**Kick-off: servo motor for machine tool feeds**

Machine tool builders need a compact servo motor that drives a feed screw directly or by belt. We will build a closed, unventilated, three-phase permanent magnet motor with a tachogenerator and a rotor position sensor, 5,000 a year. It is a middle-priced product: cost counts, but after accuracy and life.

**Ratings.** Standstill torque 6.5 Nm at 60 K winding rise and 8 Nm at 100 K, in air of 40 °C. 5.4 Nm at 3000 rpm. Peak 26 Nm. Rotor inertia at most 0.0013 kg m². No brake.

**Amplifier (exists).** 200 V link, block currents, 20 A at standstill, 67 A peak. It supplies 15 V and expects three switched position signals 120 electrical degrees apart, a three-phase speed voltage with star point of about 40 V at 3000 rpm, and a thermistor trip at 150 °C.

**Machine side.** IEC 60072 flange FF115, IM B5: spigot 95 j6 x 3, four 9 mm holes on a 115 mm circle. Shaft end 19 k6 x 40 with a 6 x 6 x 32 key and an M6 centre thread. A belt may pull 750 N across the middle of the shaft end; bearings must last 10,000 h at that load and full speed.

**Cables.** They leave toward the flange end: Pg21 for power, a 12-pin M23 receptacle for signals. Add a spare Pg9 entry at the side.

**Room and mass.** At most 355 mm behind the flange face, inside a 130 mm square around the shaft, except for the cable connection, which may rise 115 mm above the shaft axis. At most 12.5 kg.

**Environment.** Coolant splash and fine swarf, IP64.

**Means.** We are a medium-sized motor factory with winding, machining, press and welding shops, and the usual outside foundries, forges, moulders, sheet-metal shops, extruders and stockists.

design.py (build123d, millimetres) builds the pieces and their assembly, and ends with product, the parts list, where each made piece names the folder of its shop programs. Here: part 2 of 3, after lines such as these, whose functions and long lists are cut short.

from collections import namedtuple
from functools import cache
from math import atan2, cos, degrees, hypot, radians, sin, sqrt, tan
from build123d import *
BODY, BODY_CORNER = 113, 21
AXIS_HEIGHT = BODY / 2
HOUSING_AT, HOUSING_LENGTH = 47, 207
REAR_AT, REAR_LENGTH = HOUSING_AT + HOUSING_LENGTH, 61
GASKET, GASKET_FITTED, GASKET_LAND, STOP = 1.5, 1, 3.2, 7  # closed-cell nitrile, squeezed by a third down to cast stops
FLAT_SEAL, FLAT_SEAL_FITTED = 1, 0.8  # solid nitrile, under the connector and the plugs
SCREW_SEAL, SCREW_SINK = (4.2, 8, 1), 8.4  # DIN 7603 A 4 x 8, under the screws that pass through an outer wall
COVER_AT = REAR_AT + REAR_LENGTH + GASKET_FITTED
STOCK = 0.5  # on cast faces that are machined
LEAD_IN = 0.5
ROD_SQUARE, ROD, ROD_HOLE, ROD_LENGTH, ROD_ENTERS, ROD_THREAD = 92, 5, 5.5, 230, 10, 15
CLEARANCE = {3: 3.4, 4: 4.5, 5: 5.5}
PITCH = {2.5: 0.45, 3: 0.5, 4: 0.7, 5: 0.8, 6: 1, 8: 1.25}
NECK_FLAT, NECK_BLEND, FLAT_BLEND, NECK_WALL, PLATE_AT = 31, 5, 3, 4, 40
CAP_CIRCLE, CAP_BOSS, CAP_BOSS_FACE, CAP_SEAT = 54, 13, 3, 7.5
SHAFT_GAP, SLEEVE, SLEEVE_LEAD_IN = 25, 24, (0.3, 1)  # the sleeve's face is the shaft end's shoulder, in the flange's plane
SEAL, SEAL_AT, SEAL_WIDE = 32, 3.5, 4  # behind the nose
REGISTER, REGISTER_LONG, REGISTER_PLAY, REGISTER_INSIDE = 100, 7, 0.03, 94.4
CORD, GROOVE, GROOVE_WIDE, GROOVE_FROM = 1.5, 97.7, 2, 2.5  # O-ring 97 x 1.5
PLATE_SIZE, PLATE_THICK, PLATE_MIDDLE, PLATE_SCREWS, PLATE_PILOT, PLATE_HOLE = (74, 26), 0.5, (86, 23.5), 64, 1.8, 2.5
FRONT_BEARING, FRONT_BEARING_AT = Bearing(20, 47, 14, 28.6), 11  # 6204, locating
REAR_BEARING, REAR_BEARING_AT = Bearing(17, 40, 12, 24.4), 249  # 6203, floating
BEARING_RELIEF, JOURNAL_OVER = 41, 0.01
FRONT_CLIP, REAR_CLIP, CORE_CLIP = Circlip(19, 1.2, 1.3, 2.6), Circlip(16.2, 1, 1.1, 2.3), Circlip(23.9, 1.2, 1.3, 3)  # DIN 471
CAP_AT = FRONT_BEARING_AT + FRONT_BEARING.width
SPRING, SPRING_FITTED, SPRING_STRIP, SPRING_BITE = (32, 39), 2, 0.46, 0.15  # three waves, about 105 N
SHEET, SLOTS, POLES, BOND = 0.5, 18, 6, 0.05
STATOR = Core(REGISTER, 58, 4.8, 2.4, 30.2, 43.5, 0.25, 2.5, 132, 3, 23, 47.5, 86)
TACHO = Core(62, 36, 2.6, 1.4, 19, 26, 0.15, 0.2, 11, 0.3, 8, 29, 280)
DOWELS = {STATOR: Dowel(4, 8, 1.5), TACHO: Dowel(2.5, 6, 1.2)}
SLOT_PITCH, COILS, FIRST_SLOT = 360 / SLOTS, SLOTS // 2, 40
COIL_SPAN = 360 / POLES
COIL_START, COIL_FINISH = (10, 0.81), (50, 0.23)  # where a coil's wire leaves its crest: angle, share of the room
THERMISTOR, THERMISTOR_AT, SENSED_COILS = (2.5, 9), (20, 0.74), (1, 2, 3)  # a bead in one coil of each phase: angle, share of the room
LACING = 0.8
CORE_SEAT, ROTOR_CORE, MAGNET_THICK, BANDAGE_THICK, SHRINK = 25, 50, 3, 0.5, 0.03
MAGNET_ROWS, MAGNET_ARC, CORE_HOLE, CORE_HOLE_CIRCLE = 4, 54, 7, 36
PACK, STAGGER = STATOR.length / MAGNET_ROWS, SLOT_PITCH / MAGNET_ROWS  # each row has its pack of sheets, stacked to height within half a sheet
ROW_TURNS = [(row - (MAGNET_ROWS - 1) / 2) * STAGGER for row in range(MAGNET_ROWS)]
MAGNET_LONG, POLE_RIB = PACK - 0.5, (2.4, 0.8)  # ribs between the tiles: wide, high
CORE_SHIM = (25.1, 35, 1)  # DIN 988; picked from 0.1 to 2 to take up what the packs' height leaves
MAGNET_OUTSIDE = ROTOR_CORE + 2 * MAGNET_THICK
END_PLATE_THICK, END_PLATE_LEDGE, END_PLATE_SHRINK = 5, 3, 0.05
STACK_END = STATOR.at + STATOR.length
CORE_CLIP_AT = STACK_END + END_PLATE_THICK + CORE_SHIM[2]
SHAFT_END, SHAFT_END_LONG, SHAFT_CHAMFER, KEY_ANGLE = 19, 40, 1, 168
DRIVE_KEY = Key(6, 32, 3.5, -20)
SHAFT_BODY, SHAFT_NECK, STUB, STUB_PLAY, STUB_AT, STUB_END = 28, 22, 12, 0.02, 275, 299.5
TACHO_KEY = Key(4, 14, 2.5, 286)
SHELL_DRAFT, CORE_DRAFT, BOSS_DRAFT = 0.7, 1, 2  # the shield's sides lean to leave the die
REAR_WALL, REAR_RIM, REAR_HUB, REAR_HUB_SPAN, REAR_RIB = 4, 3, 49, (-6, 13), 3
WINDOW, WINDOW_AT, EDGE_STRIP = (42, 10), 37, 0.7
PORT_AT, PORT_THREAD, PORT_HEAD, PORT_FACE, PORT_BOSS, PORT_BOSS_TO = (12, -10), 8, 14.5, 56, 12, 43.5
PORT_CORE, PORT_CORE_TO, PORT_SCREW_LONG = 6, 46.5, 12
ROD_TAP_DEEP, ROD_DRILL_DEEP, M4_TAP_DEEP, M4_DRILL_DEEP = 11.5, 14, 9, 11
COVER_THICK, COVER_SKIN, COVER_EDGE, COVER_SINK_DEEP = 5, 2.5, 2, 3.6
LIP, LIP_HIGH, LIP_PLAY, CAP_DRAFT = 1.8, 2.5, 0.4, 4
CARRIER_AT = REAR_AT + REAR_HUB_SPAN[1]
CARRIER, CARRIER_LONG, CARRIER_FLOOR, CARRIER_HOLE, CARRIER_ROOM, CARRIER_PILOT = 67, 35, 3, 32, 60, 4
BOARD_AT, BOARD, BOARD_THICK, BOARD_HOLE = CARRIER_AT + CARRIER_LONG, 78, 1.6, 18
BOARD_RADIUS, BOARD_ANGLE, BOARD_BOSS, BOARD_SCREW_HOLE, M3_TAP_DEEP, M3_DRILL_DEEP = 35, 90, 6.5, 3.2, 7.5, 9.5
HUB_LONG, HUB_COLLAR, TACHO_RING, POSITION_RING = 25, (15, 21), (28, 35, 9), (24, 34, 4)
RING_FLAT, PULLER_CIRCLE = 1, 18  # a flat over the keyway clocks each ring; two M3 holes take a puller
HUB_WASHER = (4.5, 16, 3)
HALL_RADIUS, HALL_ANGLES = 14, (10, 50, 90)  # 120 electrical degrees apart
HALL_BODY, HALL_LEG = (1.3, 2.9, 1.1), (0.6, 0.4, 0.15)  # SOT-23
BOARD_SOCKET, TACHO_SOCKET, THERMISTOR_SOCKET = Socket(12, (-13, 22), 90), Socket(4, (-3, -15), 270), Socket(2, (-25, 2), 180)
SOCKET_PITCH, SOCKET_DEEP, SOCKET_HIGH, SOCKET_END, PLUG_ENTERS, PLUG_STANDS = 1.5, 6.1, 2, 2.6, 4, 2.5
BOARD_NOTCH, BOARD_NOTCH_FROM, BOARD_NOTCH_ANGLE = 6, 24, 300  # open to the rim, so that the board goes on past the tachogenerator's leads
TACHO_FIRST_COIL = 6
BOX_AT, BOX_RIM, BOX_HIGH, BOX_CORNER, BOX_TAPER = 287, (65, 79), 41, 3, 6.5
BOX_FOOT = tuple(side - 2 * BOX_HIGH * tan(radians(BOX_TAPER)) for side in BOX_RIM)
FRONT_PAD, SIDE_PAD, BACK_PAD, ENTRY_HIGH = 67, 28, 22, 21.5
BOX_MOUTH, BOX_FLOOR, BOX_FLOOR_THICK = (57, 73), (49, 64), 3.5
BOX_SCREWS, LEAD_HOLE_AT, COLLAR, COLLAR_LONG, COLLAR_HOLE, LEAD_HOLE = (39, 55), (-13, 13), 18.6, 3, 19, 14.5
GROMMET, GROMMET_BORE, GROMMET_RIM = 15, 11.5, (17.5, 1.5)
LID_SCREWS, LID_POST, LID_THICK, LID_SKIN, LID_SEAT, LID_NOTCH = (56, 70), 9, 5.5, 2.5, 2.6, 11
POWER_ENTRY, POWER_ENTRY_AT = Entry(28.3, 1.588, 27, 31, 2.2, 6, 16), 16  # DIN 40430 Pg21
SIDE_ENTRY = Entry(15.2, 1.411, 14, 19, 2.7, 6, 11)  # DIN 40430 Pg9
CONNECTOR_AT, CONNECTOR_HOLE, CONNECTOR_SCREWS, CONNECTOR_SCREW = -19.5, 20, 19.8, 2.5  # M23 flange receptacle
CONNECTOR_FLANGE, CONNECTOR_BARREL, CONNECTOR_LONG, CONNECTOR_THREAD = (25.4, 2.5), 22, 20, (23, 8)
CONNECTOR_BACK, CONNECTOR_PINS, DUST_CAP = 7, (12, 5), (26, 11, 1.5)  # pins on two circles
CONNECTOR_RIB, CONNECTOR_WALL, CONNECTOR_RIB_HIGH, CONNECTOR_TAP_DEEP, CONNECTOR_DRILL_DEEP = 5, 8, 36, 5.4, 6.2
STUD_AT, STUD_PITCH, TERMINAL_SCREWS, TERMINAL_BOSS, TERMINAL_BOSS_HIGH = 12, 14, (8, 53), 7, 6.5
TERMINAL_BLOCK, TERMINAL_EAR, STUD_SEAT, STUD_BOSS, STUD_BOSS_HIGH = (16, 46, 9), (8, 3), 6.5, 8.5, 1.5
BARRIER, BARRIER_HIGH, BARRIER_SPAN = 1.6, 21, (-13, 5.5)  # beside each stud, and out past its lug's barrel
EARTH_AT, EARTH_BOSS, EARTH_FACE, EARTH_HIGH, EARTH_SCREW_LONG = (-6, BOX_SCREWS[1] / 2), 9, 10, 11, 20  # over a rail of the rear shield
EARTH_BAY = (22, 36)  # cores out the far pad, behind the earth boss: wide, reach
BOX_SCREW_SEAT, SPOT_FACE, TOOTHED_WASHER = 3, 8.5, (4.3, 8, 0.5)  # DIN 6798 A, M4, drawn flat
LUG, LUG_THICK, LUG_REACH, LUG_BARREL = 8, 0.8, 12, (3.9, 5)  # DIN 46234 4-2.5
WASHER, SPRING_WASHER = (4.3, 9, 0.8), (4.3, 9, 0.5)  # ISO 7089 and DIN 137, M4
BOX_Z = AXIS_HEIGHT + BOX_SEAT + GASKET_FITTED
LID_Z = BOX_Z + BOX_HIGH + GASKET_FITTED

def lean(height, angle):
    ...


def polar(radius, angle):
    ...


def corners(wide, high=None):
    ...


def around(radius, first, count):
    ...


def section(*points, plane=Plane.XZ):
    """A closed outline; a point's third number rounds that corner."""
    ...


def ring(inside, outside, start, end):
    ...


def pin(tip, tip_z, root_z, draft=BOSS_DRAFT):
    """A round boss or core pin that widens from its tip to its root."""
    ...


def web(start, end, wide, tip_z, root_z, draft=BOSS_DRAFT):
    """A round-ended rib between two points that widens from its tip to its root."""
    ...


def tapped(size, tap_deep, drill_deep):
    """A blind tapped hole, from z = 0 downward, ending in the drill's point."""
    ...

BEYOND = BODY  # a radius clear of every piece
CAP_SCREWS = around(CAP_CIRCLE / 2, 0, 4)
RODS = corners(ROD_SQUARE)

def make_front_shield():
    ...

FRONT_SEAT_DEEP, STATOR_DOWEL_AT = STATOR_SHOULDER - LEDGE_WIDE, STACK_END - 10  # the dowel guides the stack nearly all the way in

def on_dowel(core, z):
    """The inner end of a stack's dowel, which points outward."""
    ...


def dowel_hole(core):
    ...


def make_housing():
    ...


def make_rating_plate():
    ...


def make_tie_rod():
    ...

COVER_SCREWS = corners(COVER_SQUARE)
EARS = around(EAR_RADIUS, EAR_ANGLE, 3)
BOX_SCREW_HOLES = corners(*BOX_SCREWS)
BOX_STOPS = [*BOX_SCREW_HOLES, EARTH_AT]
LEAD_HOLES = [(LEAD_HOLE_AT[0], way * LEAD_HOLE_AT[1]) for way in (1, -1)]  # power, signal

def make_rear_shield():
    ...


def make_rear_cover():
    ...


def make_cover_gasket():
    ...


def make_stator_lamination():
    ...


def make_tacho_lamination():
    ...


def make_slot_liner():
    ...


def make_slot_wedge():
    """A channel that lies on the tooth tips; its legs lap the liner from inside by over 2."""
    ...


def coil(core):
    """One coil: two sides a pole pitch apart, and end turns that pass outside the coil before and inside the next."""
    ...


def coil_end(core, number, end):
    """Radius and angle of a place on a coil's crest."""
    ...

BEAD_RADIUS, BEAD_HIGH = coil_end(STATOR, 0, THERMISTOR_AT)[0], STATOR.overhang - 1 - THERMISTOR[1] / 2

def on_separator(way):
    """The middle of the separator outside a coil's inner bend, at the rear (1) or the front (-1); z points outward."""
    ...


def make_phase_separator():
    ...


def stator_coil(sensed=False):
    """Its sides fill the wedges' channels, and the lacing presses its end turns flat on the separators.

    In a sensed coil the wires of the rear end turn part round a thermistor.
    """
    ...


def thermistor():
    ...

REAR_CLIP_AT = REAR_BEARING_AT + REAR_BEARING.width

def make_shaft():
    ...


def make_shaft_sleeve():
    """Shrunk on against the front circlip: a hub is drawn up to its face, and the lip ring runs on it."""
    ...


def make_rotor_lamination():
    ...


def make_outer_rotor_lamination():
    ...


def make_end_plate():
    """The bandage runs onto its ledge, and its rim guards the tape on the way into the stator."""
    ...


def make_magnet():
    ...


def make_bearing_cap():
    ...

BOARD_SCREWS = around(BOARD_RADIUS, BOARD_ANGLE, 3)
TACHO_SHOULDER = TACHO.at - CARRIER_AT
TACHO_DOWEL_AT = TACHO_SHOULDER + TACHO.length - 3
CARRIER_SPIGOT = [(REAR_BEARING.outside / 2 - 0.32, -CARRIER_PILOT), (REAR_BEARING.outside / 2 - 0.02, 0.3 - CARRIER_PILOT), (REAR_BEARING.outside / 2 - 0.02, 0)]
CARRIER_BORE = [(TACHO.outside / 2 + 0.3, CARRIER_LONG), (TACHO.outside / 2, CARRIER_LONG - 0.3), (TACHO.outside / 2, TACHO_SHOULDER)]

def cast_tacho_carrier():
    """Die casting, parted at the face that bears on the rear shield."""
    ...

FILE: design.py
def make_tacho_carrier():
    with BuildPart() as carrier:
        add(cast_tacho_carrier())
        revolve(section((0, -CARRIER_PILOT - 1), (0, -CARRIER_PILOT), *CARRIER_SPIGOT, (BEYOND, 0), (BEYOND, -CARRIER_PILOT - 1)), Axis.Z, mode=Mode.SUBTRACT)
        revolve(section((0, CARRIER_LONG + 1), (BEYOND, CARRIER_LONG + 1), (BEYOND, CARRIER_LONG), *CARRIER_BORE, (0, TACHO_SHOULDER)), Axis.Z, mode=Mode.SUBTRACT)
        with Locations(*[(x, y, CARRIER_LONG) for x, y in BOARD_SCREWS]):
            add(tapped(3, M3_TAP_DEEP, M3_DRILL_DEEP), mode=Mode.SUBTRACT)
        with Locations(on_dowel(TACHO, TACHO_DOWEL_AT)):
            add(dowel_hole(TACHO), mode=Mode.SUBTRACT)
    return carrier.part


HUB_KEYWAY_TO = STUB / 2 + 1.8  # DIN 6885
HUB_FRONT = [(TACHO_RING[0] / 2 - LEAD_IN, 0), ((TACHO_RING[0] - BOND) / 2, LEAD_IN), ((TACHO_RING[0] - BOND) / 2, HUB_COLLAR[0]), (POSITION_RING[1] / 2, HUB_COLLAR[0])]
HUB_REAR = [(POSITION_RING[0] / 2 - LEAD_IN, HUB_LONG), ((POSITION_RING[0] - BOND) / 2, HUB_LONG - LEAD_IN), ((POSITION_RING[0] - BOND) / 2, HUB_COLLAR[1]), (POSITION_RING[1] / 2, HUB_COLLAR[1])]


HUB_FLATS = [((bore - BOND) / 2 - RING_FLAT, *span) for bore, span in ((TACHO_RING[0], (0, HUB_COLLAR[0])), (POSITION_RING[0], (HUB_COLLAR[1], HUB_LONG)))]
PULLER_HOLES = around(PULLER_CIRCLE / 2, 90, 2)


def make_tacho_hub():
    """Its steel collar screens the position ring from the tachogenerator's ring."""
    r = STUB / 2
    with BuildPart() as hub:
        revolve(section((r + LEAD_IN, 0), *HUB_FRONT, *HUB_REAR[::-1], (r + LEAD_IN, HUB_LONG), (r, HUB_LONG - LEAD_IN), (r, LEAD_IN)), Axis.Z)
        Box(HUB_KEYWAY_TO, TACHO_KEY.wide, HUB_LONG, align=(Align.MIN, Align.CENTER, Align.MIN), mode=Mode.SUBTRACT)
        for flat, start, end in HUB_FLATS:
            with Locations((flat, 0, start)):
                Box(2 * RING_FLAT, TACHO_RING[0], end - start, align=(Align.MIN, Align.CENTER, Align.MIN), mode=Mode.SUBTRACT)
        with Locations(*[(x, y, HUB_LONG) for x, y in PULLER_HOLES]):
            add(tapped(3, M3_TAP_DEEP, M3_DRILL_DEEP), mode=Mode.SUBTRACT)
    return hub.part


def make_hub_washer():
    bore, outside, thick = HUB_WASHER
    with BuildPart() as washer:
        revolve(section((bore / 2, 0), (outside / 2, 0), (outside / 2, thick - LEAD_IN), (outside / 2 - LEAD_IN, thick), (bore / 2, thick)), Axis.Z)
    return washer.part


def make_hall_board():
    with BuildPart() as board:
        with BuildSketch():
            Circle(BOARD / 2)
            Circle(BOARD_HOLE / 2, mode=Mode.SUBTRACT)
            with PolarLocations(BOARD_NOTCH_FROM, 1, start_angle=BOARD_NOTCH_ANGLE):
                SlotOverall(BOARD / 2, BOARD_NOTCH, align=(Align.MIN, Align.CENTER), mode=Mode.SUBTRACT)
            with Locations(*BOARD_SCREWS):
                Circle(BOARD_SCREW_HOLE / 2, mode=Mode.SUBTRACT)
        extrude(amount=BOARD_THICK)
    return board.part


# ======================================================================== Terminal box
LID_HOLES = corners(*LID_SCREWS)
CONNECTOR_HOLES = [(CONNECTOR_AT + y, ENTRY_HIGH + z) for y, z in corners(CONNECTOR_SCREWS)]
TERMINAL_HOLES = [(TERMINAL_SCREWS[0], way * TERMINAL_SCREWS[1] / 2) for way in (1, -1)]
STUDS = [(STUD_AT, k * STUD_PITCH) for k in (-1, 0, 1)]
LID_TAP_DEEP, LID_DRILL_DEEP = 7.8, 9.5
FRONT_FACE, SIDE_FACE = -BOX_RIM[0] / 2, -BOX_RIM[1] / 2


def on_front(y, z, out=0.0):
    return Location((FRONT_FACE - out, y, z), (0, -90, 0))


def on_side(out=0.0):
    return Location((0, SIDE_FACE - out, ENTRY_HIGH), (90, 0, 0))


def box_pad(wide, reach):
    """An upright pad on the sloping wall, toward +x, for a cable entry."""
    with BuildPart() as pad:
        with BuildSketch(Plane.XY.offset(BOX_HIGH)):
            RectangleRounded(reach, wide, 1, align=(Align.MIN, Align.CENTER))
        extrude(amount=-BOX_HIGH, taper=SHELL_DRAFT)
    return pad.part


def box_room():
    with BuildPart() as room:
        for z, size, corner in ((BOX_FLOOR_THICK, BOX_FLOOR, 3), (BOX_HIGH, BOX_MOUTH, 3)):
            with BuildSketch(Plane.XY.offset(z)):
                RectangleRounded(*size, corner)
        loft(ruled=True)
        with BuildSketch(Plane.XY.offset(BOX_HIGH)):
            RectangleRounded(*EARTH_BAY, 3, align=(Align.CENTER, Align.MIN))
        extrude(amount=BOX_FLOOR_THICK - BOX_HIGH, taper=CORE_DRAFT)
        with Locations(*LID_HOLES):
            add(pin(LID_POST, BOX_HIGH, BOX_FLOOR_THICK, CORE_DRAFT), mode=Mode.SUBTRACT)
        with Locations(*TERMINAL_HOLES):
            add(pin(TERMINAL_BOSS, TERMINAL_BOSS_HIGH, BOX_FLOOR_THICK, CAP_DRAFT), mode=Mode.SUBTRACT)
        with Locations(EARTH_AT):
            add(pin(EARTH_BOSS, EARTH_HIGH + STOCK, BOX_FLOOR_THICK, CAP_DRAFT), mode=Mode.SUBTRACT)
        # two ribs keep the holes of the connector's screws blind
        for y, _ in CONNECTOR_HOLES[:2]:
            add(web((FRONT_FACE, y), (FRONT_FACE + CONNECTOR_WALL - CONNECTOR_RIB / 2, y), CONNECTOR_RIB, CONNECTOR_RIB_HIGH, BOX_FLOOR_THICK, SHELL_DRAFT), mode=Mode.SUBTRACT)
    return room.part


@cache
def cast_terminal_box():
    """Die casting, parted at the rim."""
    with BuildPart() as box:
        for z, size in ((0, BOX_FOOT), (BOX_HIGH, BOX_RIM)):
            with BuildSketch(Plane.XY.offset(z)):
                RectangleRounded(*size, BOX_CORNER)
        loft(ruled=True)
        for angle, wide, reach in ((180, FRONT_PAD, 1.6 * STOCK - FRONT_FACE), (270, SIDE_PAD, 1.6 * STOCK - SIDE_FACE), (0, BACK_PAD, -FRONT_FACE), (90, SIDE_PAD, -SIDE_FACE)):
            add(box_pad(wide, reach), rotation=(0, 0, angle))
        add(box_room(), mode=Mode.SUBTRACT)
        with Locations(*BOX_STOPS):
            add(pin(STOP, -GASKET_FITTED - STOCK, 0, CAP_DRAFT))
        # two collars locate the box, and take the leads' grommets
        with Locations(*LEAD_HOLES):
            add(pin(COLLAR - 2 * lean(COLLAR_LONG, CAP_DRAFT), -COLLAR_LONG, 0, CAP_DRAFT))
            add(pin(LEAD_HOLE, -COLLAR_LONG, BOX_FLOOR_THICK, CAP_DRAFT), mode=Mode.SUBTRACT)
    return box.part


def make_terminal_box():
    with BuildPart() as box:
        add(cast_terminal_box())
        split(bisect_by=Plane.YZ.offset(FRONT_FACE), keep=Keep.TOP)
        split(bisect_by=Plane.XZ.offset(-SIDE_FACE), keep=Keep.BOTTOM)
        with Locations(on_front(POWER_ENTRY_AT, ENTRY_HIGH)):
            Hole(POWER_ENTRY.thread / 2, 9)
        with Locations(on_front(CONNECTOR_AT, ENTRY_HIGH)):
            Hole(CONNECTOR_HOLE / 2, 9)
        with Locations(*[on_front(*p) for p in CONNECTOR_HOLES]):
            add(tapped(CONNECTOR_SCREW, CONNECTOR_TAP_DEEP, CONNECTOR_DRILL_DEEP), mode=Mode.SUBTRACT)
        with Locations(on_side()):
            Hole(SIDE_ENTRY.thread / 2, 9)
        with Locations(*[(x, y, BOX_HIGH) for x, y in LID_HOLES]):
            add(tapped(4, LID_TAP_DEEP, LID_DRILL_DEEP), mode=Mode.SUBTRACT)
        # the earth's path is milled bright and masked: the stops, the seats of the box's screws and the top of the earth boss
        for places, z, d in ((BOX_STOPS, -GASKET_FITTED - 1, SPOT_FACE), (BOX_SCREW_HOLES, BOX_SCREW_SEAT, SPOT_FACE), ([EARTH_AT], EARTH_HIGH, EARTH_FACE)):
            with BuildSketch(Plane.XY.offset(z)):
                with Locations(*places):
                    Circle(d / 2)
            extrude(amount=1, mode=Mode.SUBTRACT)
        for places, d in ((BOX_STOPS, CLEARANCE[4]), (TERMINAL_HOLES, 3)):
            with Locations(*places):
                Hole(d / 2, EARTH_HIGH + 1)
    return box.part


def make_box_gasket():
    with BuildPart() as gasket:
        with BuildSketch():
            RectangleRounded(*BOX_FOOT, BOX_CORNER)
            RectangleRounded(*[side - 2 * GASKET_LAND for side in BOX_FOOT], 1, mode=Mode.SUBTRACT)
        extrude(amount=GASKET)
    return gasket.part


def lid_diamond(inset=0.0):
    """The square through the lid's screws: the gasket lies inside it, and the stops outside."""
    side = sum(LID_HOLES[0]) * sqrt(2) - 2 * inset
    with BuildSketch() as diamond:
        Rectangle(side, side, rotation=45)
    return diamond.sketch


def make_lid_gasket():
    with BuildPart() as gasket:
        with BuildSketch():
            RectangleRounded(*BOX_RIM, BOX_CORNER)
            Rectangle(*BOX_MOUTH, mode=Mode.SUBTRACT)
            with Locations(*LID_HOLES):
                Circle(CLEARANCE[4] / 2 + GASKET_LAND)
                Circle(CLEARANCE[4] / 2, mode=Mode.SUBTRACT)
            RectangleRounded(*BOX_RIM, BOX_CORNER, mode=Mode.INTERSECT)
            add(lid_diamond(0.3), mode=Mode.INTERSECT)
        extrude(amount=GASKET)
    return gasket.part


def make_lid():
    reach = [side / 2 - LIP_PLAY - LIP / 2 - lean(LIP_HIGH, CAP_DRAFT) for side in BOX_MOUTH]
    with BuildPart() as lid:
        with BuildSketch():
            RectangleRounded(*BOX_RIM, BOX_CORNER)
        extrude(amount=LID_THICK, taper=CAP_DRAFT)
        fillet(lid.edges().group_by(Axis.Z)[-1], 1)
        with BuildSketch():
            RectangleRounded(2 * reach[0] - LIP - 1, 2 * reach[1] - LIP - 1, 12)
        extrude(amount=LID_THICK - LID_SKIN, taper=2 * CAP_DRAFT, mode=Mode.SUBTRACT)
        fillet(lid.edges(Select.LAST).group_by(Axis.Z)[-1], 1)
        for way in (1, -1):
            add(web((way * reach[0], -18), (way * reach[0], 18), LIP, -LIP_HIGH, 0, CAP_DRAFT))
            add(web((-12, way * reach[1]), (12, way * reach[1]), LIP, -LIP_HIGH, 0, CAP_DRAFT))
        with BuildSketch():
            RectangleRounded(*BOX_RIM, BOX_CORNER)
            add(lid_diamond(), mode=Mode.SUBTRACT)
        extrude(amount=-GASKET_FITTED, taper=CAP_DRAFT)
        with Locations(*LID_HOLES):
            add(pin(CLEARANCE[4], LID_SEAT, -GASKET_FITTED, CAP_DRAFT), mode=Mode.SUBTRACT)
        for x, y in LID_HOLES:
            add(web((x, y), (x * 1.3, y * 1.24), LID_NOTCH, LID_SEAT, LID_THICK, 2 * CAP_DRAFT), mode=Mode.SUBTRACT)
    return lid.part


def make_terminal_board():
    """Each stud's hexagon head lies deep in a pocket of the underside, clear of the box's floor. Barriers keep the lugs from turning, and the phases apart."""
    wide, long, high = TERMINAL_BLOCK
    with BuildPart() as board:
        with BuildSketch():
            with Locations((STUD_AT, 0)):
                RectangleRounded(wide, long, 2)
        extrude(amount=high, taper=1.5)
        for x, y in TERMINAL_HOLES:
            add(web((x, y), (x + 2, y * 0.72), TERMINAL_EAR[0], TERMINAL_EAR[1], 0))
        with GridLocations(0, STUD_PITCH, 1, len(STUDS) + 1):
            add(web(*[(STUD_AT + reach, 0) for reach in BARRIER_SPAN], BARRIER, BARRIER_HIGH, 0, CORE_DRAFT))
        with Locations(*STUDS):
            add(pin(STUD_BOSS, high + STUD_BOSS_HIGH, high, CAP_DRAFT))
            add(pin(4.2, STUD_SEAT, high + STUD_BOSS_HIGH, 1.5), mode=Mode.SUBTRACT)
        with BuildSketch():
            with Locations(*STUDS):
                RegularPolygon(3.55 + lean(STUD_SEAT, 1.5), 6, major_radius=False)
        extrude(amount=STUD_SEAT, taper=1.5, mode=Mode.SUBTRACT)
        with Locations(*TERMINAL_HOLES):
            add(pin(CLEARANCE[3], TERMINAL_EAR[1], 0, 1.5), mode=Mode.SUBTRACT)
    return board.part


# ======================================================================== Bought parts
def turned(*points):
    with BuildPart() as part:
        revolve(section(*points), Axis.Z)
    return part.part


def tube(inside, outside, long):
    with BuildPart() as part:
        revolve(ring(inside, outside, 0, long), Axis.Z)
    return part.part


def magnet_ring(inside, outside, long):
    """The flat in its bore lies under a north pole."""
    with BuildPart() as part:
        with BuildSketch():
            Circle(inside / 2)
            split(bisect_by=Plane.YZ.offset(inside / 2 - RING_FLAT), keep=Keep.BOTTOM)
        bore = extrude(amount=long, mode=Mode.PRIVATE)
        Cylinder(outside / 2, long, align=(Align.CENTER, Align.CENTER, Align.MIN))
        add(bore, mode=Mode.SUBTRACT)
    return part.part


def dowel(core):
    with BuildPart() as part:
        Cylinder(DOWELS[core].d / 2, DOWELS[core].long, align=(Align.CENTER, Align.CENTER, Align.MIN))
        chamfer(part.edges().filter_by(GeomType.CIRCLE), 0.2)
    return part.part


def shank(d, long):
    return [(0, -long), (0.38 * d, -long), (d / 2, 0.12 * d - long), (d / 2, 0)]


def socket_screw(d, long):
    """ISO 4762"""
    head, key = {2.5: (4.5, 2), 3: (5.5, 2.5), 4: (7, 3)}[d]
    with BuildPart() as screw:
        revolve(section(*shank(d, long), (head / 2, 0), (head / 2, 0.9 * d), (head / 2 - 0.1 * d, d), (0, d)), Axis.Z)
        with BuildSketch(Plane.XY.offset(d)):
            RegularPolygon(key / 2, 6, major_radius=False)
        extrude(amount=-0.55 * d, mode=Mode.SUBTRACT)
    return screw.part


def slotted(outline, top, wide, deep, long=40):
    with BuildPart() as screw:
        revolve(section(*outline), Axis.Z)
        with BuildSketch(Plane.XY.offset(top)):
            SlotOverall(long, wide)
        extrude(amount=-deep, mode=Mode.SUBTRACT)
    return screw.part


def cheese_screw(long):
    """ISO 1207 M4"""
    return slotted([*shank(4, long), (3.5, 0), (3.4, 2.6, 0.4), (0, 2.6)], 2.6, 1.2, 1.1)


def screw_plug(entry):
    r = entry.thread / 2
    return slotted([(0, -2), (r - 2, -2), (r - 2, -entry.long), (r - 0.6, -entry.long), (r, 0.6 - entry.long), (r, 0), (entry.head / 2, 0),
                    (entry.head / 2, entry.high, 0.8), (0, entry.high)], entry.high, 1.6, 1.5, entry.slot)


def hexagon(flats, high):
    with BuildPart() as part:
        with BuildSketch():
            RegularPolygon(flats / 2, 6, major_radius=False)
        extrude(amount=high)
        r, edge = flats / 2, 0.06 * flats
        revolve(section((0, 0), (r, 0), (r + 2 * edge, 1.2 * edge), (r + 2 * edge, high - 1.2 * edge), (r, high), (0, high)), Axis.Z, mode=Mode.INTERSECT)
    return part.part


def nut(d, flats, high):
    with BuildPart() as part:
        add(hexagon(flats, high))
        Hole(d / 2)
    return part.part


def hexagon_screw(d, long, flats, high):
    with BuildPart() as screw:
        add(hexagon(flats, high))
        revolve(section(*shank(d, long), (0, 0)), Axis.Z)
    return screw.part


def raceway(bearing, play):
    """The groove in which the balls hold the rings together."""
    r, w = bearing.shoulder / 2 + play, bearing.width
    return [(r, 0.3 * w), (r - 0.1 * w, 0.42 * w), (r - 0.1 * w, 0.58 * w), (r, 0.7 * w)]


def inner_ring(bearing):
    r, w = bearing.bore / 2, bearing.width
    return turned((r + 0.3, 0), (bearing.shoulder / 2, 0), *raceway(bearing, 0), (bearing.shoulder / 2, w), (r + 0.3, w), (r, w - 0.3), (r, 0.3))


def outer_ring(bearing):
    """With its balls and shields, which lie a little under the faces."""
    r, w, gap = bearing.outside / 2, bearing.width, bearing.shoulder / 2 + 0.03
    return turned((gap, 0.3), (r - 3.5, 0.3), (r - 3.5, 0), (r - 0.3, 0), (r, 0.3), (r, w - 0.3), (r - 0.3, w), (r - 3.5, w), (r - 3.5, w - 0.3), (gap, w - 0.3), *raceway(bearing, 0.03)[::-1])


def circlip(clip):
    r = clip.groove / 2
    with BuildPart() as part:
        with BuildSketch():
            with Locations((-0.5, 0)):
                Circle(r + clip.back - 0.5)
            with Locations(*[polar(r + 2, way * 15) for way in (1, -1)]):
                Circle(2.1)
                Circle(0.9, mode=Mode.SUBTRACT)
            Circle(r, mode=Mode.SUBTRACT)
            Rectangle(2 * r, 1.6, align=(Align.MIN, Align.CENTER), mode=Mode.SUBTRACT)
        extrude(amount=clip.thick)
    return part.part


def parallel_key(key):
    with BuildPart() as part:
        with BuildSketch(Plane.YZ):
            SlotOverall(key.long, key.wide, rotation=90)
        extrude(amount=key.wide)
        chamfer(part.edges().group_by(Axis.X)[-1], 0.25)
    return part.part


def o_ring():
    with BuildPart() as part:
        Torus((GROOVE + REGISTER) / 4, CORD / 2)
    return part.part


def lip_ring():
    r, out = SLEEVE / 2, SEAL / 2
    return turned((r + 0.4, 0), (out - 0.3, 0), (out, 0.3), (out, SEAL_WIDE), (out - 1, SEAL_WIDE), (out - 1, 1), (r + 1, 1), (r + 0.7, 3.2), (r - 0.15, 2.8))


def wave_spring():
    rise = (SPRING_FITTED - SPRING_STRIP) / 2 + SPRING_BITE
    waves = [Edge.make_spline([(*polar(d / 2, a), rise * (1 + cos(radians(3 * a))) - SPRING_BITE) for a in range(0, 360, 10)], periodic=True) for d in SPRING]
    with BuildPart() as spring:
        add(Solid.extrude(Face.make_surface_from_curves(*waves), (0, 0, SPRING_STRIP)))
    return spring.part


CONNECTOR_CONTACTS = around(CONNECTOR_PINS[0] / 2, 0, 9) + around(CONNECTOR_PINS[1] / 2, 20, 3)


def signal_connector():
    (side, thick), (thread, thread_long) = CONNECTOR_FLANGE, CONNECTOR_THREAD
    mouth, insert = CONNECTOR_HOLE / 2 - 0.5, CONNECTOR_LONG - 10
    with BuildPart() as connector:
        revolve(section((0, -CONNECTOR_BACK), (mouth, -CONNECTOR_BACK), (CONNECTOR_HOLE / 2 - 0.1, 0.5 - CONNECTOR_BACK), (CONNECTOR_HOLE / 2 - 0.1, 0), (CONNECTOR_BARREL / 2, 0),
                        (CONNECTOR_BARREL / 2, CONNECTOR_LONG - thread_long), (thread / 2, CONNECTOR_LONG - thread_long), (thread / 2, CONNECTOR_LONG - 0.5),
                        (thread / 2 - 0.5, CONNECTOR_LONG), (mouth, CONNECTOR_LONG), (mouth, insert), (0, insert)), Axis.Z)
        with BuildSketch():
            RectangleRounded(side, side, 2.5)
            with Locations(*corners(CONNECTOR_SCREWS)):
                Circle(CONNECTOR_SCREW / 2 + 0.1, mode=Mode.SUBTRACT)
        extrude(amount=thick)
        with BuildSketch(Plane.XY.offset(-CONNECTOR_BACK - 2)):
            with Locations(*CONNECTOR_CONTACTS):
                Circle(0.5)
        extrude(amount=CONNECTOR_BACK + insert + 8)
        # the key that turns the plug the right way
        with Locations((mouth, 0, insert)):
            Box(2, 1.6, 8, align=(Align.CENTER, Align.CENTER, Align.MIN))
    return connector.part


def connector_gasket():
    with BuildPart() as gasket:
        with BuildSketch():
            RectangleRounded(CONNECTOR_FLANGE[0], CONNECTOR_FLANGE[0], 2.5)
            Circle(CONNECTOR_HOLE / 2, mode=Mode.SUBTRACT)
            with Locations(*corners(CONNECTOR_SCREWS)):
                Circle(CONNECTOR_SCREW / 2 + 0.1, mode=Mode.SUBTRACT)
        extrude(amount=FLAT_SEAL)
    return gasket.part


def dust_cap():
    outside, long, end = DUST_CAP
    return turned((0, 0), (CONNECTOR_THREAD[0] / 2, 0), (CONNECTOR_THREAD[0] / 2, end - long), (outside / 2, end - long, 0.5), (outside / 2, end, 1), (0, end))

def grommet():
    (rim, thick), low, high = GROMMET_RIM, -COLLAR_LONG, BOX_FLOOR_THICK
    return turned((GROMMET_BORE / 2, low - thick, 0.8), (rim / 2, low - thick, 0.8), (rim / 2, low), (GROMMET / 2, low),
                  (GROMMET / 2, high), (rim / 2, high), (rim / 2, high + thick, 0.8), (GROMMET_BORE / 2, high + thick, 0.8))


def edge_strip():
    """It lines the window through which the winding's leads pass."""
    with BuildPart() as strip:
        for grow, start, end in ((0, 0, REAR_WALL), (2 * EDGE_STRIP, -EDGE_STRIP, 0), (2 * EDGE_STRIP, REAR_WALL, REAR_WALL + EDGE_STRIP)):
            with BuildSketch(Plane.XY.offset(start)):
                SlotOverall(*[side + grow for side in WINDOW])
                SlotOverall(*[side - 2 * EDGE_STRIP for side in WINDOW], mode=Mode.SUBTRACT)
            extrude(amount=end - start)
    return strip.part


def ring_lug():
    barrel, long = LUG_BARREL
    with BuildPart() as lug:
        with BuildSketch():
            Circle(LUG / 2)
            Rectangle(LUG_REACH - 1, 3.6, align=(Align.MIN, Align.CENTER))
            Circle(2.15, mode=Mode.SUBTRACT)
        extrude(amount=LUG_THICK)
        with BuildSketch(Plane.YZ.offset(LUG_REACH)):
            with Locations((0, barrel / 2)):
                Circle(barrel / 2)
                Circle(barrel / 2 - LUG_THICK, mode=Mode.SUBTRACT)
        extrude(amount=-long)
    return lug.part


def hall_switch():
    """It lies on the board's front face, toward the position ring."""
    with BuildPart() as part:
        Box(*HALL_BODY, align=(Align.CENTER, Align.CENTER, Align.MIN))
        with Locations((0.9, 0.95, 0), (0.9, -0.95, 0), (-0.9, 0, 0)):
            Box(*HALL_LEG, align=(Align.CENTER, Align.CENTER, Align.MIN))
    return part.part


def plug_wide(socket):
    return (socket.ways + 0.5) * SOCKET_PITCH


def header(socket):
    """Its mouth faces +x; the open top keys the plug."""
    with BuildPart() as part:
        Box(SOCKET_DEEP, (socket.ways - 1) * SOCKET_PITCH + 2 * SOCKET_END, SOCKET_HIGH, align=(Align.MIN, Align.CENTER, Align.MIN))
        with Locations((SOCKET_DEEP, 0, 0.3)):
            Box(PLUG_ENTERS, plug_wide(socket), SOCKET_HIGH - 0.6, align=(Align.MAX, Align.CENTER, Align.MIN), mode=Mode.SUBTRACT)
            Box(PLUG_ENTERS, SOCKET_PITCH, SOCKET_HIGH, align=(Align.MAX, Align.CENTER, Align.MIN), mode=Mode.SUBTRACT)
    return part.part


def plug(socket):
    with BuildPart() as part:
        with Locations((SOCKET_DEEP - PLUG_ENTERS, 0, 0.3)):
            Box(PLUG_ENTERS + PLUG_STANDS, plug_wide(socket), SOCKET_HIGH - 0.6, align=(Align.MIN, Align.CENTER, Align.MIN))
            Box(PLUG_ENTERS + PLUG_STANDS, SOCKET_PITCH - 0.2, SOCKET_HIGH - 0.3, align=(Align.MIN, Align.CENTER, Align.MIN))
    return part.part


# ======================================================================== Places and leads
def along(x, turn=0.0, across=(0, 0), back=False):
    """A place on the shaft's axis or beside it; back: the piece's z points to the drive end."""
    return Pos(x, across[0], AXIS_HEIGHT + across[1]) * Location(Plane.YZ) * Rot(0, 0, turn) * Rot(180 * back, 0, 0)


def spot(x, radius, angle):
    y, z = polar(radius, angle)
    return Vector(x, y, AXIS_HEIGHT + z)


def lead(d, finish, *way, bend=None):
    """A wire through corner points, each rounded to a little over three diameters."""
    way, bend = [Vector(p) for p in way], bend or 3.3 * d
    heads = [(b - a).normalized() for a, b in zip(way, way[1:])]
    through = [(way[0], heads[0])]
    for corner, before, after in zip(way[1:], heads, heads[1:]):
        reach = lean(bend, before.get_angle(after) / 2)
        through += [(corner - before * reach, before), (corner + after * reach, after)]
    through.append((way[-1], heads[-1]))
    return {"d": d, "finish": finish, "through": [["frame", [round(v, 2) for v in p], [round(v, 3) for v in h]] for p, h in through]}


def winding_links(core, first, d, rise):
    """Each phase's three coils in series, and the star point at the finish of the last coil but one."""
    crest = core.at + core.length + 0.99 * core.overhang
    ends = [(coil_end(core, first + k, COIL_FINISH), coil_end(core, first + k + 3, COIL_START)) for k in range(6)]
    ends += [(coil_end(core, first + k, COIL_FINISH), coil_end(core, first + 7, COIL_FINISH)) for k in (6, 8)]
    links = []
    for (r0, a0), (r1, a1) in ends:
        shares = (0, 0.15, 0.38, 0.62, 0.85, 1) if a1 - a0 > COIL_SPAN else (0, 0.3, 0.7, 1)
        links.append(lead(d, "copper", *[spot(crest + rise * (0 < t < 1), r0 + t * (r1 - r0), a0 + t * (a1 - a0)) for t in shares]))
    return links


def lacing(face, way):
    """The cord that binds an overhang: in over a tooth, up the inside, across the crest and down the outside."""
    inside, outside, foot, crest = STATOR.tip + STATOR.wedge, STATOR.reach + LACING / 2, STATOR.overhang / 3, STATOR.overhang + LACING / 2
    stitch = [(outside, foot, 0), (inside, foot, 0), (inside, crest, 0), (outside, crest, SLOT_PITCH / 2)]
    return lead(LACING, "white fabric", *[spot(face + way * high, r, (k + 0.5) * SLOT_PITCH + on) for k in range(SLOTS) for r, high, on in stitch])


def on_core(row, sheet):
    """A sheet of the rotor; those of the two front packs lie on their other face."""
    back = ROW_TURNS[row] < 0
    return along(STATOR.at + row * PACK + (sheet + back) * SHEET, KEY_ANGLE, back=back)


def on_board(socket):
    return along(BOARD_AT + BOARD_THICK, socket.facing, socket.at)


def cavity(socket, way):
    """Where a wire enters a plug; ways count from 1."""
    return (on_board(socket) * Pos(SOCKET_DEEP + PLUG_STANDS, (way - (socket.ways + 1) / 2) * SOCKET_PITCH, SOCKET_HIGH / 2)).position


def tacho_lead(way, number, end):
    """Spliced to a coil's end and laced along the overhang, out through the board's notch, and in a slack loop to its plug."""
    (radius, angle), lane, wire = coil_end(TACHO, number, end), BOARD_NOTCH_FROM + 0.5 + 1.1 * way, cavity(TACHO_SOCKET, way)
    run = (BOARD_NOTCH_ANGLE - angle + 180) % 360 - 180
    steps, loop = round(abs(run) / 12), wire - Vector(0, 0, 8)
    return lead(0.8, "orange plastic", spot(TACHO.at + TACHO.length + TACHO.overhang - 0.2, radius, angle),
                *[spot(BOARD_AT - 1.2, lane, angle + run * (k + 1) / steps) for k in range(steps)],
                spot(wire.X + 7, lane, BOARD_NOTCH_ANGLE), loop + Vector(7, 0, 0), loop, wire)


def named(piece, count, first=1):
    return [f"{piece}-{k}" for k in range(first, first + count)]


def thread(male, d, start, end, pitch=None):
    return {"male": male, "d": d, "pitch": pitch or PITCH[d], "from": list(start), "to": list(end)}


def screw_thread(d, long, pitch=None, start=0):
    return [thread(True, d, (0, 0, -start), (0, 0, -long), pitch)]


def fit(d, z, size):
    """A round face on a piece's axis, with its ISO class or its limits about the size as drawn."""
    return {"at": [-d / 2, 0, z], "size": size}


def journal(d, z, limits):
    """A seat of the shaft that is drawn over its nominal size, from which its limits count."""
    return fit(d + JOURNAL_OVER, z, [round(limit - JOURNAL_OVER, 3) for limit in limits])


def put(copies, way=None, travel=None, **more):
    step = {"put": [copies] if isinstance(copies, str) else copies, **more}
    return {**step, "from": way, "travel": travel} if way else step


if __name__ == "__main__":
    BOX, LID = Pos(BOX_AT, 0, BOX_Z), Pos(BOX_AT, 0, LID_Z)
    SQUEEZE, SEAL_SQUEEZE = (GASKET - GASKET_FITTED) / 2, (FLAT_SEAL - FLAT_SEAL_FITTED) / 2
    SHEETS, TACHO_SHEETS = round(STATOR.length / SHEET), round(TACHO.length / SHEET)
    SLOT_ANGLES = [k * SLOT_PITCH for k in range(SLOTS)]
    COIL_ANGLES = [FIRST_SLOT + 2 * k * SLOT_PITCH for k in range(COILS)]
    TERMINALS = BOX * Pos(0, 0, TERMINAL_BOSS_HIGH)
    STUD_FOOT = TERMINAL_BLOCK[2] + STUD_BOSS_HIGH
    LUG_Z = STUD_FOOT + 3.2
    LOCK_Z = LUG_Z + LUG_THICK + WASHER[2]
    PHASE_WAYS = [(-15.2, 9.8, 10), (-13.8, 13.4, 5.8), (-11.8, 16.9, 1.3)]  # each lead's place in the grommet, and its straight before the lug
    PACK_SHEETS, PLAIN_COILS = SHEETS // MAGNET_ROWS, [k for k in range(COILS) if k not in SENSED_COILS]
    TILES = [[(row, KEY_ANGLE + pole * COIL_SPAN + turn) for row, turn in enumerate(ROW_TURNS) for pole in range(first, POLES, 2)] for first in (0, 1)]  # north, south
    BEADS = [along(STACK_END + BEAD_HIGH, COIL_ANGLES[k] + THERMISTOR_AT[0]) * Pos(BEAD_RADIUS, 0, 0) for k in SENSED_COILS]
    CONNECTOR = BOX * on_front(CONNECTOR_AT, ENTRY_HIGH, FLAT_SEAL_FITTED)
    PLATE_PLACE = Location((PLATE_MIDDLE[0], -BODY / 2, AXIS_HEIGHT + PLATE_MIDDLE[1]), (90, 0, 0))

    stator_sheet, rotor_sheet, tacho_sheet = make_stator_lamination(), make_rotor_lamination(), make_tacho_lamination()
    liner, wedge, magnet, end_plate, rod = make_slot_liner(), make_slot_wedge(), make_magnet(), make_end_plate(), make_tie_rod()
    outer_sheet, separator, bead, toothed_washer = make_outer_rotor_lamination(), make_phase_separator(), thermistor(), tube(*TOOTHED_WASHER)
    plain_coil, sensed_coil, tacho_coil, seal_ring = stator_coil(), stator_coil(sensed=True), coil(TACHO), o_ring()
    rod_nut, brass_nut, stud, lug, washer = nut(5, 8, 4.7), nut(4, 7, 3.2), hexagon_screw(4, 16, 7, 2.8), ring_lug(), tube(*WASHER)
    spring_washer, screw_seal = tube(*SPRING_WASHER), tube(*SCREW_SEAL)
    long_cheese, short_cheese, m4x10, m4x12, m3x8 = cheese_screw(25), cheese_screw(10), socket_screw(4, 10), socket_screw(4, 12), socket_screw(3, 8)
    connector_screw, lead_grommet, hall = socket_screw(CONNECTOR_SCREW, 8), grommet(), hall_switch()
    plate_screw = slotted([(0, -4.5), (0.5, -4.5), (1.1, -3.3), (1.1, 0), (2.1, 0), (2.1, 1.3, 0.9), (0, 1.3)], 1.3, 0.6, 0.6)
    port_screw = slotted([*shank(PORT_THREAD, PORT_SCREW_LONG)[:-1], (PORT_THREAD / 2, (PORT_THREAD - PORT_HEAD) / 2), (PORT_HEAD / 2, 0), (0, 0)], 0, 2, 1.8)

    assembly = Compound(children=[
        along(0) * make_front_shield(),  # Front shield-1
        along(HOUSING_AT) * make_housing(),  # Housing-1
        along(0) * on_dowel(STATOR, STATOR_DOWEL_AT) * dowel(STATOR),  # Stator dowel-1
        along(REAR_AT) * make_rear_shield(),  # Rear shield-1
        along(REAR_AT, across=(0, WINDOW_AT)) * edge_strip(),  # Edge strip-1
        along(COVER_AT) * make_rear_cover(),  # Rear cover-1
        along(COVER_AT - GASKET + SQUEEZE) * make_cover_gasket(),  # Cover gasket-1
        *[along(COVER_AT + COVER_THICK - COVER_SINK_DEEP, across=p) * screw_seal for p in COVER_SCREWS],  # Cover screw seal
        *[along(COVER_AT + COVER_THICK - COVER_SINK_DEEP + SCREW_SEAL[2], 25 + 50 * k, p) * short_cheese for k, p in enumerate(COVER_SCREWS)],  # Cover screw
        *[along(REAR_AT + ROD_ENTERS - ROD_LENGTH, across=p) * rod for p in RODS],  # Tie rod
        *[along(PLATE_AT, 15, p, back=True) * rod_nut for p in RODS],  # Tie rod nut
        *[along(x) * seal_ring for x in (HOUSING_AT + GROOVE_FROM + GROOVE_WIDE / 2, REAR_AT - GROOVE_FROM - GROOVE_WIDE / 2)],  # O-ring
        Location((REAR_AT + PORT_AT[0], -PORT_FACE, AXIS_HEIGHT + PORT_AT[1]), (90, 0, -55)) * port_screw,  # Port screw-1
        PLATE_PLACE * make_rating_plate(),  # Rating plate-1
        *[PLATE_PLACE * Pos(way * PLATE_SCREWS / 2, 0, PLATE_THICK) * Rot(0, 0, 65 + 20 * way) * plate_screw for way in (-1, 1)],  # Plate screw
        *[along(STATOR.at + k * SHEET) * stator_sheet for k in range(SHEETS)],  # Stator lamination
        *[along(STATOR.at - STATOR.cuff, a) * liner for a in SLOT_ANGLES],  # Slot liner
        *[along(STATOR.at - STATOR.cuff, a) * wedge for a in SLOT_ANGLES],  # Slot wedge
        *[along(STATOR.at + STATOR.length / 2, COIL_ANGLES[k]) * plain_coil for k in PLAIN_COILS],  # Stator coil
        *[along(STATOR.at + STATOR.length / 2, COIL_ANGLES[k]) * sensed_coil for k in SENSED_COILS],  # Sensed stator coil
        *[along(STATOR.at + STATOR.length / 2, a) * on_separator(way) * separator for way in (-1, 1) for a in COIL_ANGLES],  # Phase separator
        *[place * bead for place in BEADS],  # Thermistor
        along(0, KEY_ANGLE) * make_shaft(),  # Shaft-1
        along(0) * make_shaft_sleeve(),  # Shaft sleeve-1
        along(DRIVE_KEY.middle, KEY_ANGLE) * Pos(SHAFT_END / 2 - DRIVE_KEY.deep, 0, 0) * parallel_key(DRIVE_KEY),  # Drive key-1
        along(TACHO_KEY.middle, KEY_ANGLE) * Pos(STUB / 2 - TACHO_KEY.deep, 0, 0) * parallel_key(TACHO_KEY),  # Tacho key-1
        *[on_core(row, k) * rotor_sheet for row in (1, 2) for k in range(PACK_SHEETS)],  # Rotor lamination
        *[on_core(row, k) * outer_sheet for row in (0, 3) for k in range(PACK_SHEETS)],  # Outer rotor lamination
        *[along(x, back=back) * end_plate for x, back in ((STATOR.at, True), (STACK_END, False))],  # End plate
        along(CORE_CLIP_AT - CORE_SHIM[2]) * tube(*CORE_SHIM),  # Core shim-1
        along(CORE_CLIP_AT) * circlip(CORE_CLIP),  # Core circlip-1
        *[along(STATOR.at + (row + 0.5) * PACK - MAGNET_LONG / 2, a) * magnet for row, a in TILES[0]],  # Magnet
        *[along(STATOR.at + (row + 0.5) * PACK - MAGNET_LONG / 2, a) * magnet for row, a in TILES[1]],  # South magnet
        along(STATOR.at - END_PLATE_LEDGE) * tube(MAGNET_OUTSIDE, MAGNET_OUTSIDE + 2 * BANDAGE_THICK, STATOR.length + 2 * END_PLATE_LEDGE),  # Bandage-1
        along(FRONT_BEARING_AT) * inner_ring(FRONT_BEARING),  # Front bearing inner ring-1
        along(FRONT_BEARING_AT) * outer_ring(FRONT_BEARING),  # Front bearing outer ring-1
        along(REAR_BEARING_AT) * inner_ring(REAR_BEARING),  # Rear bearing inner ring-1
        along(REAR_BEARING_AT) * outer_ring(REAR_BEARING),  # Rear bearing outer ring-1
        along(FRONT_BEARING_AT - FRONT_CLIP.thick) * circlip(FRONT_CLIP),  # Front circlip-1
        along(REAR_CLIP_AT) * circlip(REAR_CLIP),  # Rear circlip-1
        along(CAP_AT) * make_bearing_cap(),  # Bearing cap-1
        *[along(CAP_SEAT, across=p, back=True) * screw_seal for p in CAP_SCREWS],  # Cap screw seal
        *[along(CAP_SEAT - SCREW_SEAL[2], turn, p, back=True) * long_cheese for turn, p in zip((70, 15, 100, 130), CAP_SCREWS)],  # Cap screw
        along(SEAL_AT + SEAL_WIDE, back=True) * lip_ring(),  # Shaft seal-1
        along(REAR_CLIP_AT) * wave_spring(),  # Wave spring-1
        along(CARRIER_AT) * make_tacho_carrier(),  # Tacho carrier-1
        along(CARRIER_AT) * on_dowel(TACHO, TACHO_DOWEL_AT) * dowel(TACHO),  # Tacho dowel-1
        *[along(CARRIER_AT + CARRIER_FLOOR, across=p) * washer for p in EARS],  # Carrier washer
        *[along(CARRIER_AT + CARRIER_FLOOR + WASHER[2], across=p) * m4x12 for p in EARS],  # Carrier screw
        *[along(TACHO.at + k * SHEET) * tacho_sheet for k in range(TACHO_SHEETS)],  # Tacho lamination
        *[along(TACHO.at + TACHO.length / 2, a) * tacho_coil for a in COIL_ANGLES],  # Tacho coil
        along(STUB_AT, KEY_ANGLE) * make_tacho_hub(),  # Tacho hub-1
        along(STUB_AT + HUB_COLLAR[0] - TACHO_RING[2], KEY_ANGLE) * magnet_ring(*TACHO_RING),  # Tacho magnet ring-1
        along(STUB_AT + HUB_COLLAR[1], KEY_ANGLE) * magnet_ring(*POSITION_RING),  # Position magnet ring-1
        along(STUB_AT + HUB_LONG) * make_hub_washer(),  # Hub washer-1
        along(STUB_AT + HUB_LONG + HUB_WASHER[2]) * m4x12,  # Hub screw-1
        along(BOARD_AT) * make_hall_board(),  # Hall board-1
        *[along(BOARD_AT, a, back=True) * Pos(HALL_RADIUS, 0, 0) * hall for a in HALL_ANGLES],  # Hall switch
        *[along(BOARD_AT + BOARD_THICK, across=p) * m3x8 for p in BOARD_SCREWS],  # Board screw
        on_board(BOARD_SOCKET) * header(BOARD_SOCKET),  # Board socket-1
        on_board(BOARD_SOCKET) * plug(BOARD_SOCKET),  # Board plug-1
        on_board(TACHO_SOCKET) * header(TACHO_SOCKET),  # Tacho socket-1
        on_board(TACHO_SOCKET) * plug(TACHO_SOCKET),  # Tacho plug-1
        on_board(THERMISTOR_SOCKET) * header(THERMISTOR_SOCKET),  # Thermistor socket-1
        on_board(THERMISTOR_SOCKET) * plug(THERMISTOR_SOCKET),  # Thermistor plug-1
        BOX * Pos(0, 0, SQUEEZE - GASKET) * make_box_gasket(),  # Box gasket-1
        BOX * make_terminal_box(),  # Terminal box-1
        *[BOX * Pos(x, y, 0) * lead_grommet for x, y in LEAD_HOLES],  # Grommet
        *[BOX * Pos(x, y, BOX_SCREW_SEAT) * toothed_washer for x, y in BOX_SCREW_HOLES],  # Box toothed washer
        *[BOX * Pos(x, y, BOX_SCREW_SEAT + TOOTHED_WASHER[2]) * m4x10 for x, y in BOX_SCREW_HOLES],  # Box screw
        TERMINALS * make_terminal_board(),  # Terminal board-1
        *[TERMINALS * Pos(x, y, TERMINAL_EAR[1]) * m3x8 for x, y in TERMINAL_HOLES],  # Terminal board screw
        *[TERMINALS * Location((x, y, STUD_SEAT), (180, 0, 0)) * stud for x, y in STUDS],  # Terminal stud
        *[TERMINALS * Pos(x, y, z) * brass_nut for z in (STUD_FOOT, LOCK_Z + SPRING_WASHER[2]) for x, y in STUDS],  # Terminal nut
        *[TERMINALS * Location((x, y, LUG_Z), 180) * lug for x, y in STUDS],  # Cable lug
        *[TERMINALS * Pos(x, y, LUG_Z + LUG_THICK) * washer for x, y in STUDS],  # Terminal washer
        *[TERMINALS * Pos(x, y, LOCK_Z) * spring_washer for x, y in STUDS],  # Terminal spring washer
        BOX * Pos(*EARTH_AT, EARTH_HIGH) * washer,  # Earth washer-1
        BOX * Pos(*EARTH_AT, EARTH_HIGH + WASHER[2]) * spring_washer,  # Earth spring washer-1
        BOX * Pos(*EARTH_AT, EARTH_HIGH + WASHER[2] + SPRING_WASHER[2]) * socket_screw(4, EARTH_SCREW_LONG),  # Earth screw-1
        BOX * on_front(CONNECTOR_AT, ENTRY_HIGH, -SEAL_SQUEEZE) * connector_gasket(),  # Connector gasket-1
        CONNECTOR * signal_connector(),  # Signal connector-1
        *[BOX * on_front(y, z, FLAT_SEAL_FITTED + CONNECTOR_FLANGE[1]) * connector_screw for y, z in CONNECTOR_HOLES],  # Connector screw
        CONNECTOR * Pos(0, 0, CONNECTOR_LONG) * dust_cap(),  # Connector cap-1
        BOX * on_front(POWER_ENTRY_AT, ENTRY_HIGH, -SEAL_SQUEEZE) * tube(POWER_ENTRY.thread, POWER_ENTRY.head, FLAT_SEAL),  # Power plug seal-1
        BOX * on_front(POWER_ENTRY_AT, ENTRY_HIGH, FLAT_SEAL_FITTED) * Rot(0, 0, 55) * screw_plug(POWER_ENTRY),  # Power entry plug-1
        BOX * on_side(-SEAL_SQUEEZE) * tube(SIDE_ENTRY.thread, SIDE_ENTRY.head, FLAT_SEAL),  # Side plug seal-1
        BOX * on_side(FLAT_SEAL_FITTED) * Rot(0, 0, 5) * screw_plug(SIDE_ENTRY),  # Side entry plug-1
        LID * Pos(0, 0, SQUEEZE - GASKET) * make_lid_gasket(),  # Lid gasket-1
        LID * make_lid(),  # Lid-1
        *[LID * Location((x, y, LID_SEAT), turn) * short_cheese for (x, y), turn in zip(LID_HOLES, (150, 50, 5, 110))],  # Lid screw
    ])

    # Supply and signals; the amplifier, with its stop circuit and contactor, stands in a cabinet of its own.
    #   Power: amplifier link 200 V, 20 A at standstill and 67 A for a moment -> Pg21 entry -> studs U, V, W -> 2.5 mm2 class F leads -> winding in star.
    #     The current comes in by one stud, passes two phases and the star point, and leaves by another. Fuses and current limit are the amplifier's.
    #   Earth: the cable's protective core -> earth screw, which clamps its lug and the box's bright boss to the rear shield and ends in the shield's own thread.
    #     Toothed washers and bright stops bond the box again; the tie rods press the bare joint faces of shields and housing together.
    #   Sensor supply: amplifier 15 V, 55 mA -> connector pins 1, 5 -> board plug -> three Hall switches, whose outputs return on pins 2 to 4.
    #   Tachogenerator: 40 V at 3000 rpm, star point and three phases -> tacho plug -> board -> board plug -> pins 6 to 9 -> the amplifier's speed input.
    #   Thermistors: one in each phase, in series -> thermistor plug -> board -> board plug -> pins 10, 11 -> the amplifier's trip input,
    #     which blocks the pulses at 150 C. Pin 12 takes the screen.
    #   Receptacle, wires and board plug are one tested harness; the flat plug passes the receptacle's hole and the grommet edge first.
    LANE_Z, CREST = AXIS_HEIGHT + WINDOW_AT + 1.5, STACK_END + STATOR.overhang
    phase_leads, lug_z = [], BOX_Z + TERMINAL_BOSS_HIGH + LUG_Z + LUG_BARREL[0] / 2
    for k, ((x, y, straight), (stud_x, stud_y)) in enumerate(zip(PHASE_WAYS, STUDS)):
        barrel = Vector(BOX_AT + stud_x - LUG_REACH, stud_y, lug_z)
        phase_leads.append(lead(3, ("black", "brown", "grey")[k] + " plastic", spot(CREST + 0.5, *coil_end(STATOR, 2 - k, COIL_START)), (REAR_AT - 3 - 2 * k, y, LANE_Z),
                                (BOX_AT + x, y, LANE_Z), (BOX_AT + x, y, lug_z), barrel - Vector(straight, 0, 0), barrel, bend=9.3))
    CONTACTS = [(CONNECTOR * Pos(*p, -CONNECTOR_BACK - 2)).position for p in CONNECTOR_CONTACTS]
    HOLE_X, HOLE_Y, HOLE_TOP = BOX_AT + LEAD_HOLES[1][0], LEAD_HOLES[1][1], BOX_Z + BOX_FLOOR_THICK + 4
    HARNESS, signal_leads = (2, 3, 1, 10, 9, 0, 4, 8, 6, 5, 7), []  # the contacts, in the order in which their wires lie
    for k, contact in enumerate(CONTACTS[number] for number in HARNESS):
        column, row, wire = 1.5 - k // 3, k % 3, cavity(BOARD_SOCKET, k + 1)
        x, y, z = HOLE_X + SOCKET_PITCH * row, HOLE_Y + SOCKET_PITCH * column, AXIS_HEIGHT + BOARD / 2 + 3.5 + SOCKET_PITCH * row
        signal_leads.append(lead(1.1, "white plastic", contact, (x, contact.Y, contact.Z), (x, y, HOLE_TOP), (x, y, z), (wire.X, wire.Y, z), wire))
    tails = [[(place * Pos(0, way * 0.5, THERMISTOR[1] / 2)).position for way in (-1, 1)] for place in BEADS]
    rise, thermistor_leads = Vector(3.2, 0, 0), []
    for k, (_, start), (end, _) in zip(SENSED_COILS, tails, tails[1:]):
        outside = [spot(start.X + rise.X, STATOR.reach + 1, COIL_ANGLES[k] + THERMISTOR_AT[0] + on) for on in (10, 20, 30)]  # round the phase leads
        thermistor_leads.append(lead(0.9, "blue plastic", start, start + rise, *outside, end + rise, end))
    for k, tail in enumerate((tails[0][0], tails[-1][1])):
        y, z, wire = -15 - 2 * k, AXIS_HEIGHT + WINDOW_AT, cavity(THERMISTOR_SOCKET, k + 1)
        thermistor_leads.append(lead(0.9, "blue plastic", tail, (REAR_AT - 4, tail.Y, tail.Z), (REAR_AT - 4, y, z), (TACHO.at, y, z),
                                     spot(TACHO.at + 10, BOARD / 2 + 4 + k, 145), wire - Vector(0, 9 + k, 0), wire))
    tacho_leads = [tacho_lead(way, TACHO_FIRST_COIL + k, end) for way, (k, end) in enumerate(((2, COIL_START), (1, COIL_START), (0, COIL_START), (7, COIL_FINISH)), 1)]

    STATOR_STACK, TACHO_STACK = named("Stator lamination", SHEETS), named("Tacho lamination", TACHO_SHEETS)
    PACKS = [named(piece, PACK_SHEETS, 1 + PACK_SHEETS * (row > 1)) for row, piece in enumerate(("Outer rotor lamination", "Rotor lamination", "Rotor lamination", "Outer rotor lamination"))]
    ROTOR_STACK = [sheet for pack in PACKS for sheet in pack]
    LINERS, WEDGES, SEPARATORS = named("Slot liner", SLOTS), named("Slot wedge", SLOTS), named("Phase separator", 2 * COILS)
    MAGNETS = dict(zip(named("Magnet", len(TILES[0])) + named("South magnet", len(TILES[1])), TILES[0] + TILES[1]))
    STATOR_COILS = [f"Sensed stator coil-{SENSED_COILS.index(k) + 1}" if k in SENSED_COILS else f"Stator coil-{PLAIN_COILS.index(k) + 1}" for k in range(COILS)]
    TACHO_COILS, THERMISTORS, PLUGGED = named("Tacho coil", COILS), named("Thermistor", len(BEADS)), ("Board", "Tacho", "Thermistor")
    FRONT, REAR, UP, DOWN, NEAR = [-1, 0, 0], [1, 0, 0], [0, 0, 1], [0, 0, -1], [0, -1, 0]
    KEY_WAY = [0, *polar(1, KEY_ANGLE)]
    PAINT, DIE_CAST, SHEET_STEEL, NITRILE = "#3c4149 paint", "aluminium A380", "electrical steel M400-50A", "rubber NBR"
    SPONGE = "foam"  # closed-cell nitrile with one adhesive side
    FILM = "PET laminate faced with aramid, class F"  # good to 155 C; the winding reaches 140
    WINDING = {"bought": "enamelled copper winding wire 1.06 mm, class F: a coil of 14 turns, 3 in hand", "material": "copper", "finish": "copper", "grams": 135}
    TILE = f"samarium-cobalt arc magnet Sm2Co17, R28 x R25 x {MAGNET_LONG}, {MAGNET_ARC} degrees, magnetised"
    SEALING_RING = {"bought": "sealing ring DIN 7603 A 4x8x1, aluminium", "material": "aluminium", "finish": "aluminium"}

    product = {
        "name": "Permanent magnet servo motor, 6.5/8 Nm, 3000 rpm, with tachogenerator and rotor position sensor",
        "yearly": 5000,
        "pieces": {
            "Front shield": {"folder": "front_shield", "material": DIE_CAST, "finish": PAINT},  # flange face and recess are masked and stay bare
            "Housing": {"folder": "housing", "material": "aluminium 6063-T6", "finish": PAINT},
            "Stator dowel": {"bought": "ISO2338 4x8"},
            "Rear shield": {"folder": "rear_shield", "material": DIE_CAST, "finish": PAINT,
                            "threads": [thread(False, ROD, (x, y, 0), (x, y, ROD_TAP_DEEP)) for x, y in RODS]},
            "Edge strip": {"bought": "edge strip for a wall of 4, silicone, cut to 95", "material": "silicone", "finish": "black rubber"},
            "Rear cover": {"folder": "rear_cover", "material": DIE_CAST, "finish": PAINT},
            "Cover gasket": {"folder": "cover_gasket", "material": SPONGE, "finish": "black rubber"},
            "Cover screw seal": SEALING_RING,
            "Cover screw": {"bought": "slotted cheese head screw ISO 1207 M4x10", "material": "steel", "finish": PAINT, "threads": screw_thread(4, 10)},
            "Tie rod": {"folder": "tie_rod", "material": "bolt steel 23MnB4", "finish": "blackened steel",
                        "threads": [thread(True, ROD, (0, 0, 0), (0, 0, ROD_THREAD)), thread(True, ROD, (0, 0, ROD_LENGTH - ROD_THREAD), (0, 0, ROD_LENGTH))]},
            "Tie rod nut": {"bought": "ISO4032 M5", "finish": PAINT},  # tightened cold to 3.5 Nm, as the warm housing stretches the rods further
            "O-ring": {"bought": "O-ring 97 x 1.5 FKM", "material": "rubber FKM", "finish": "black rubber"},
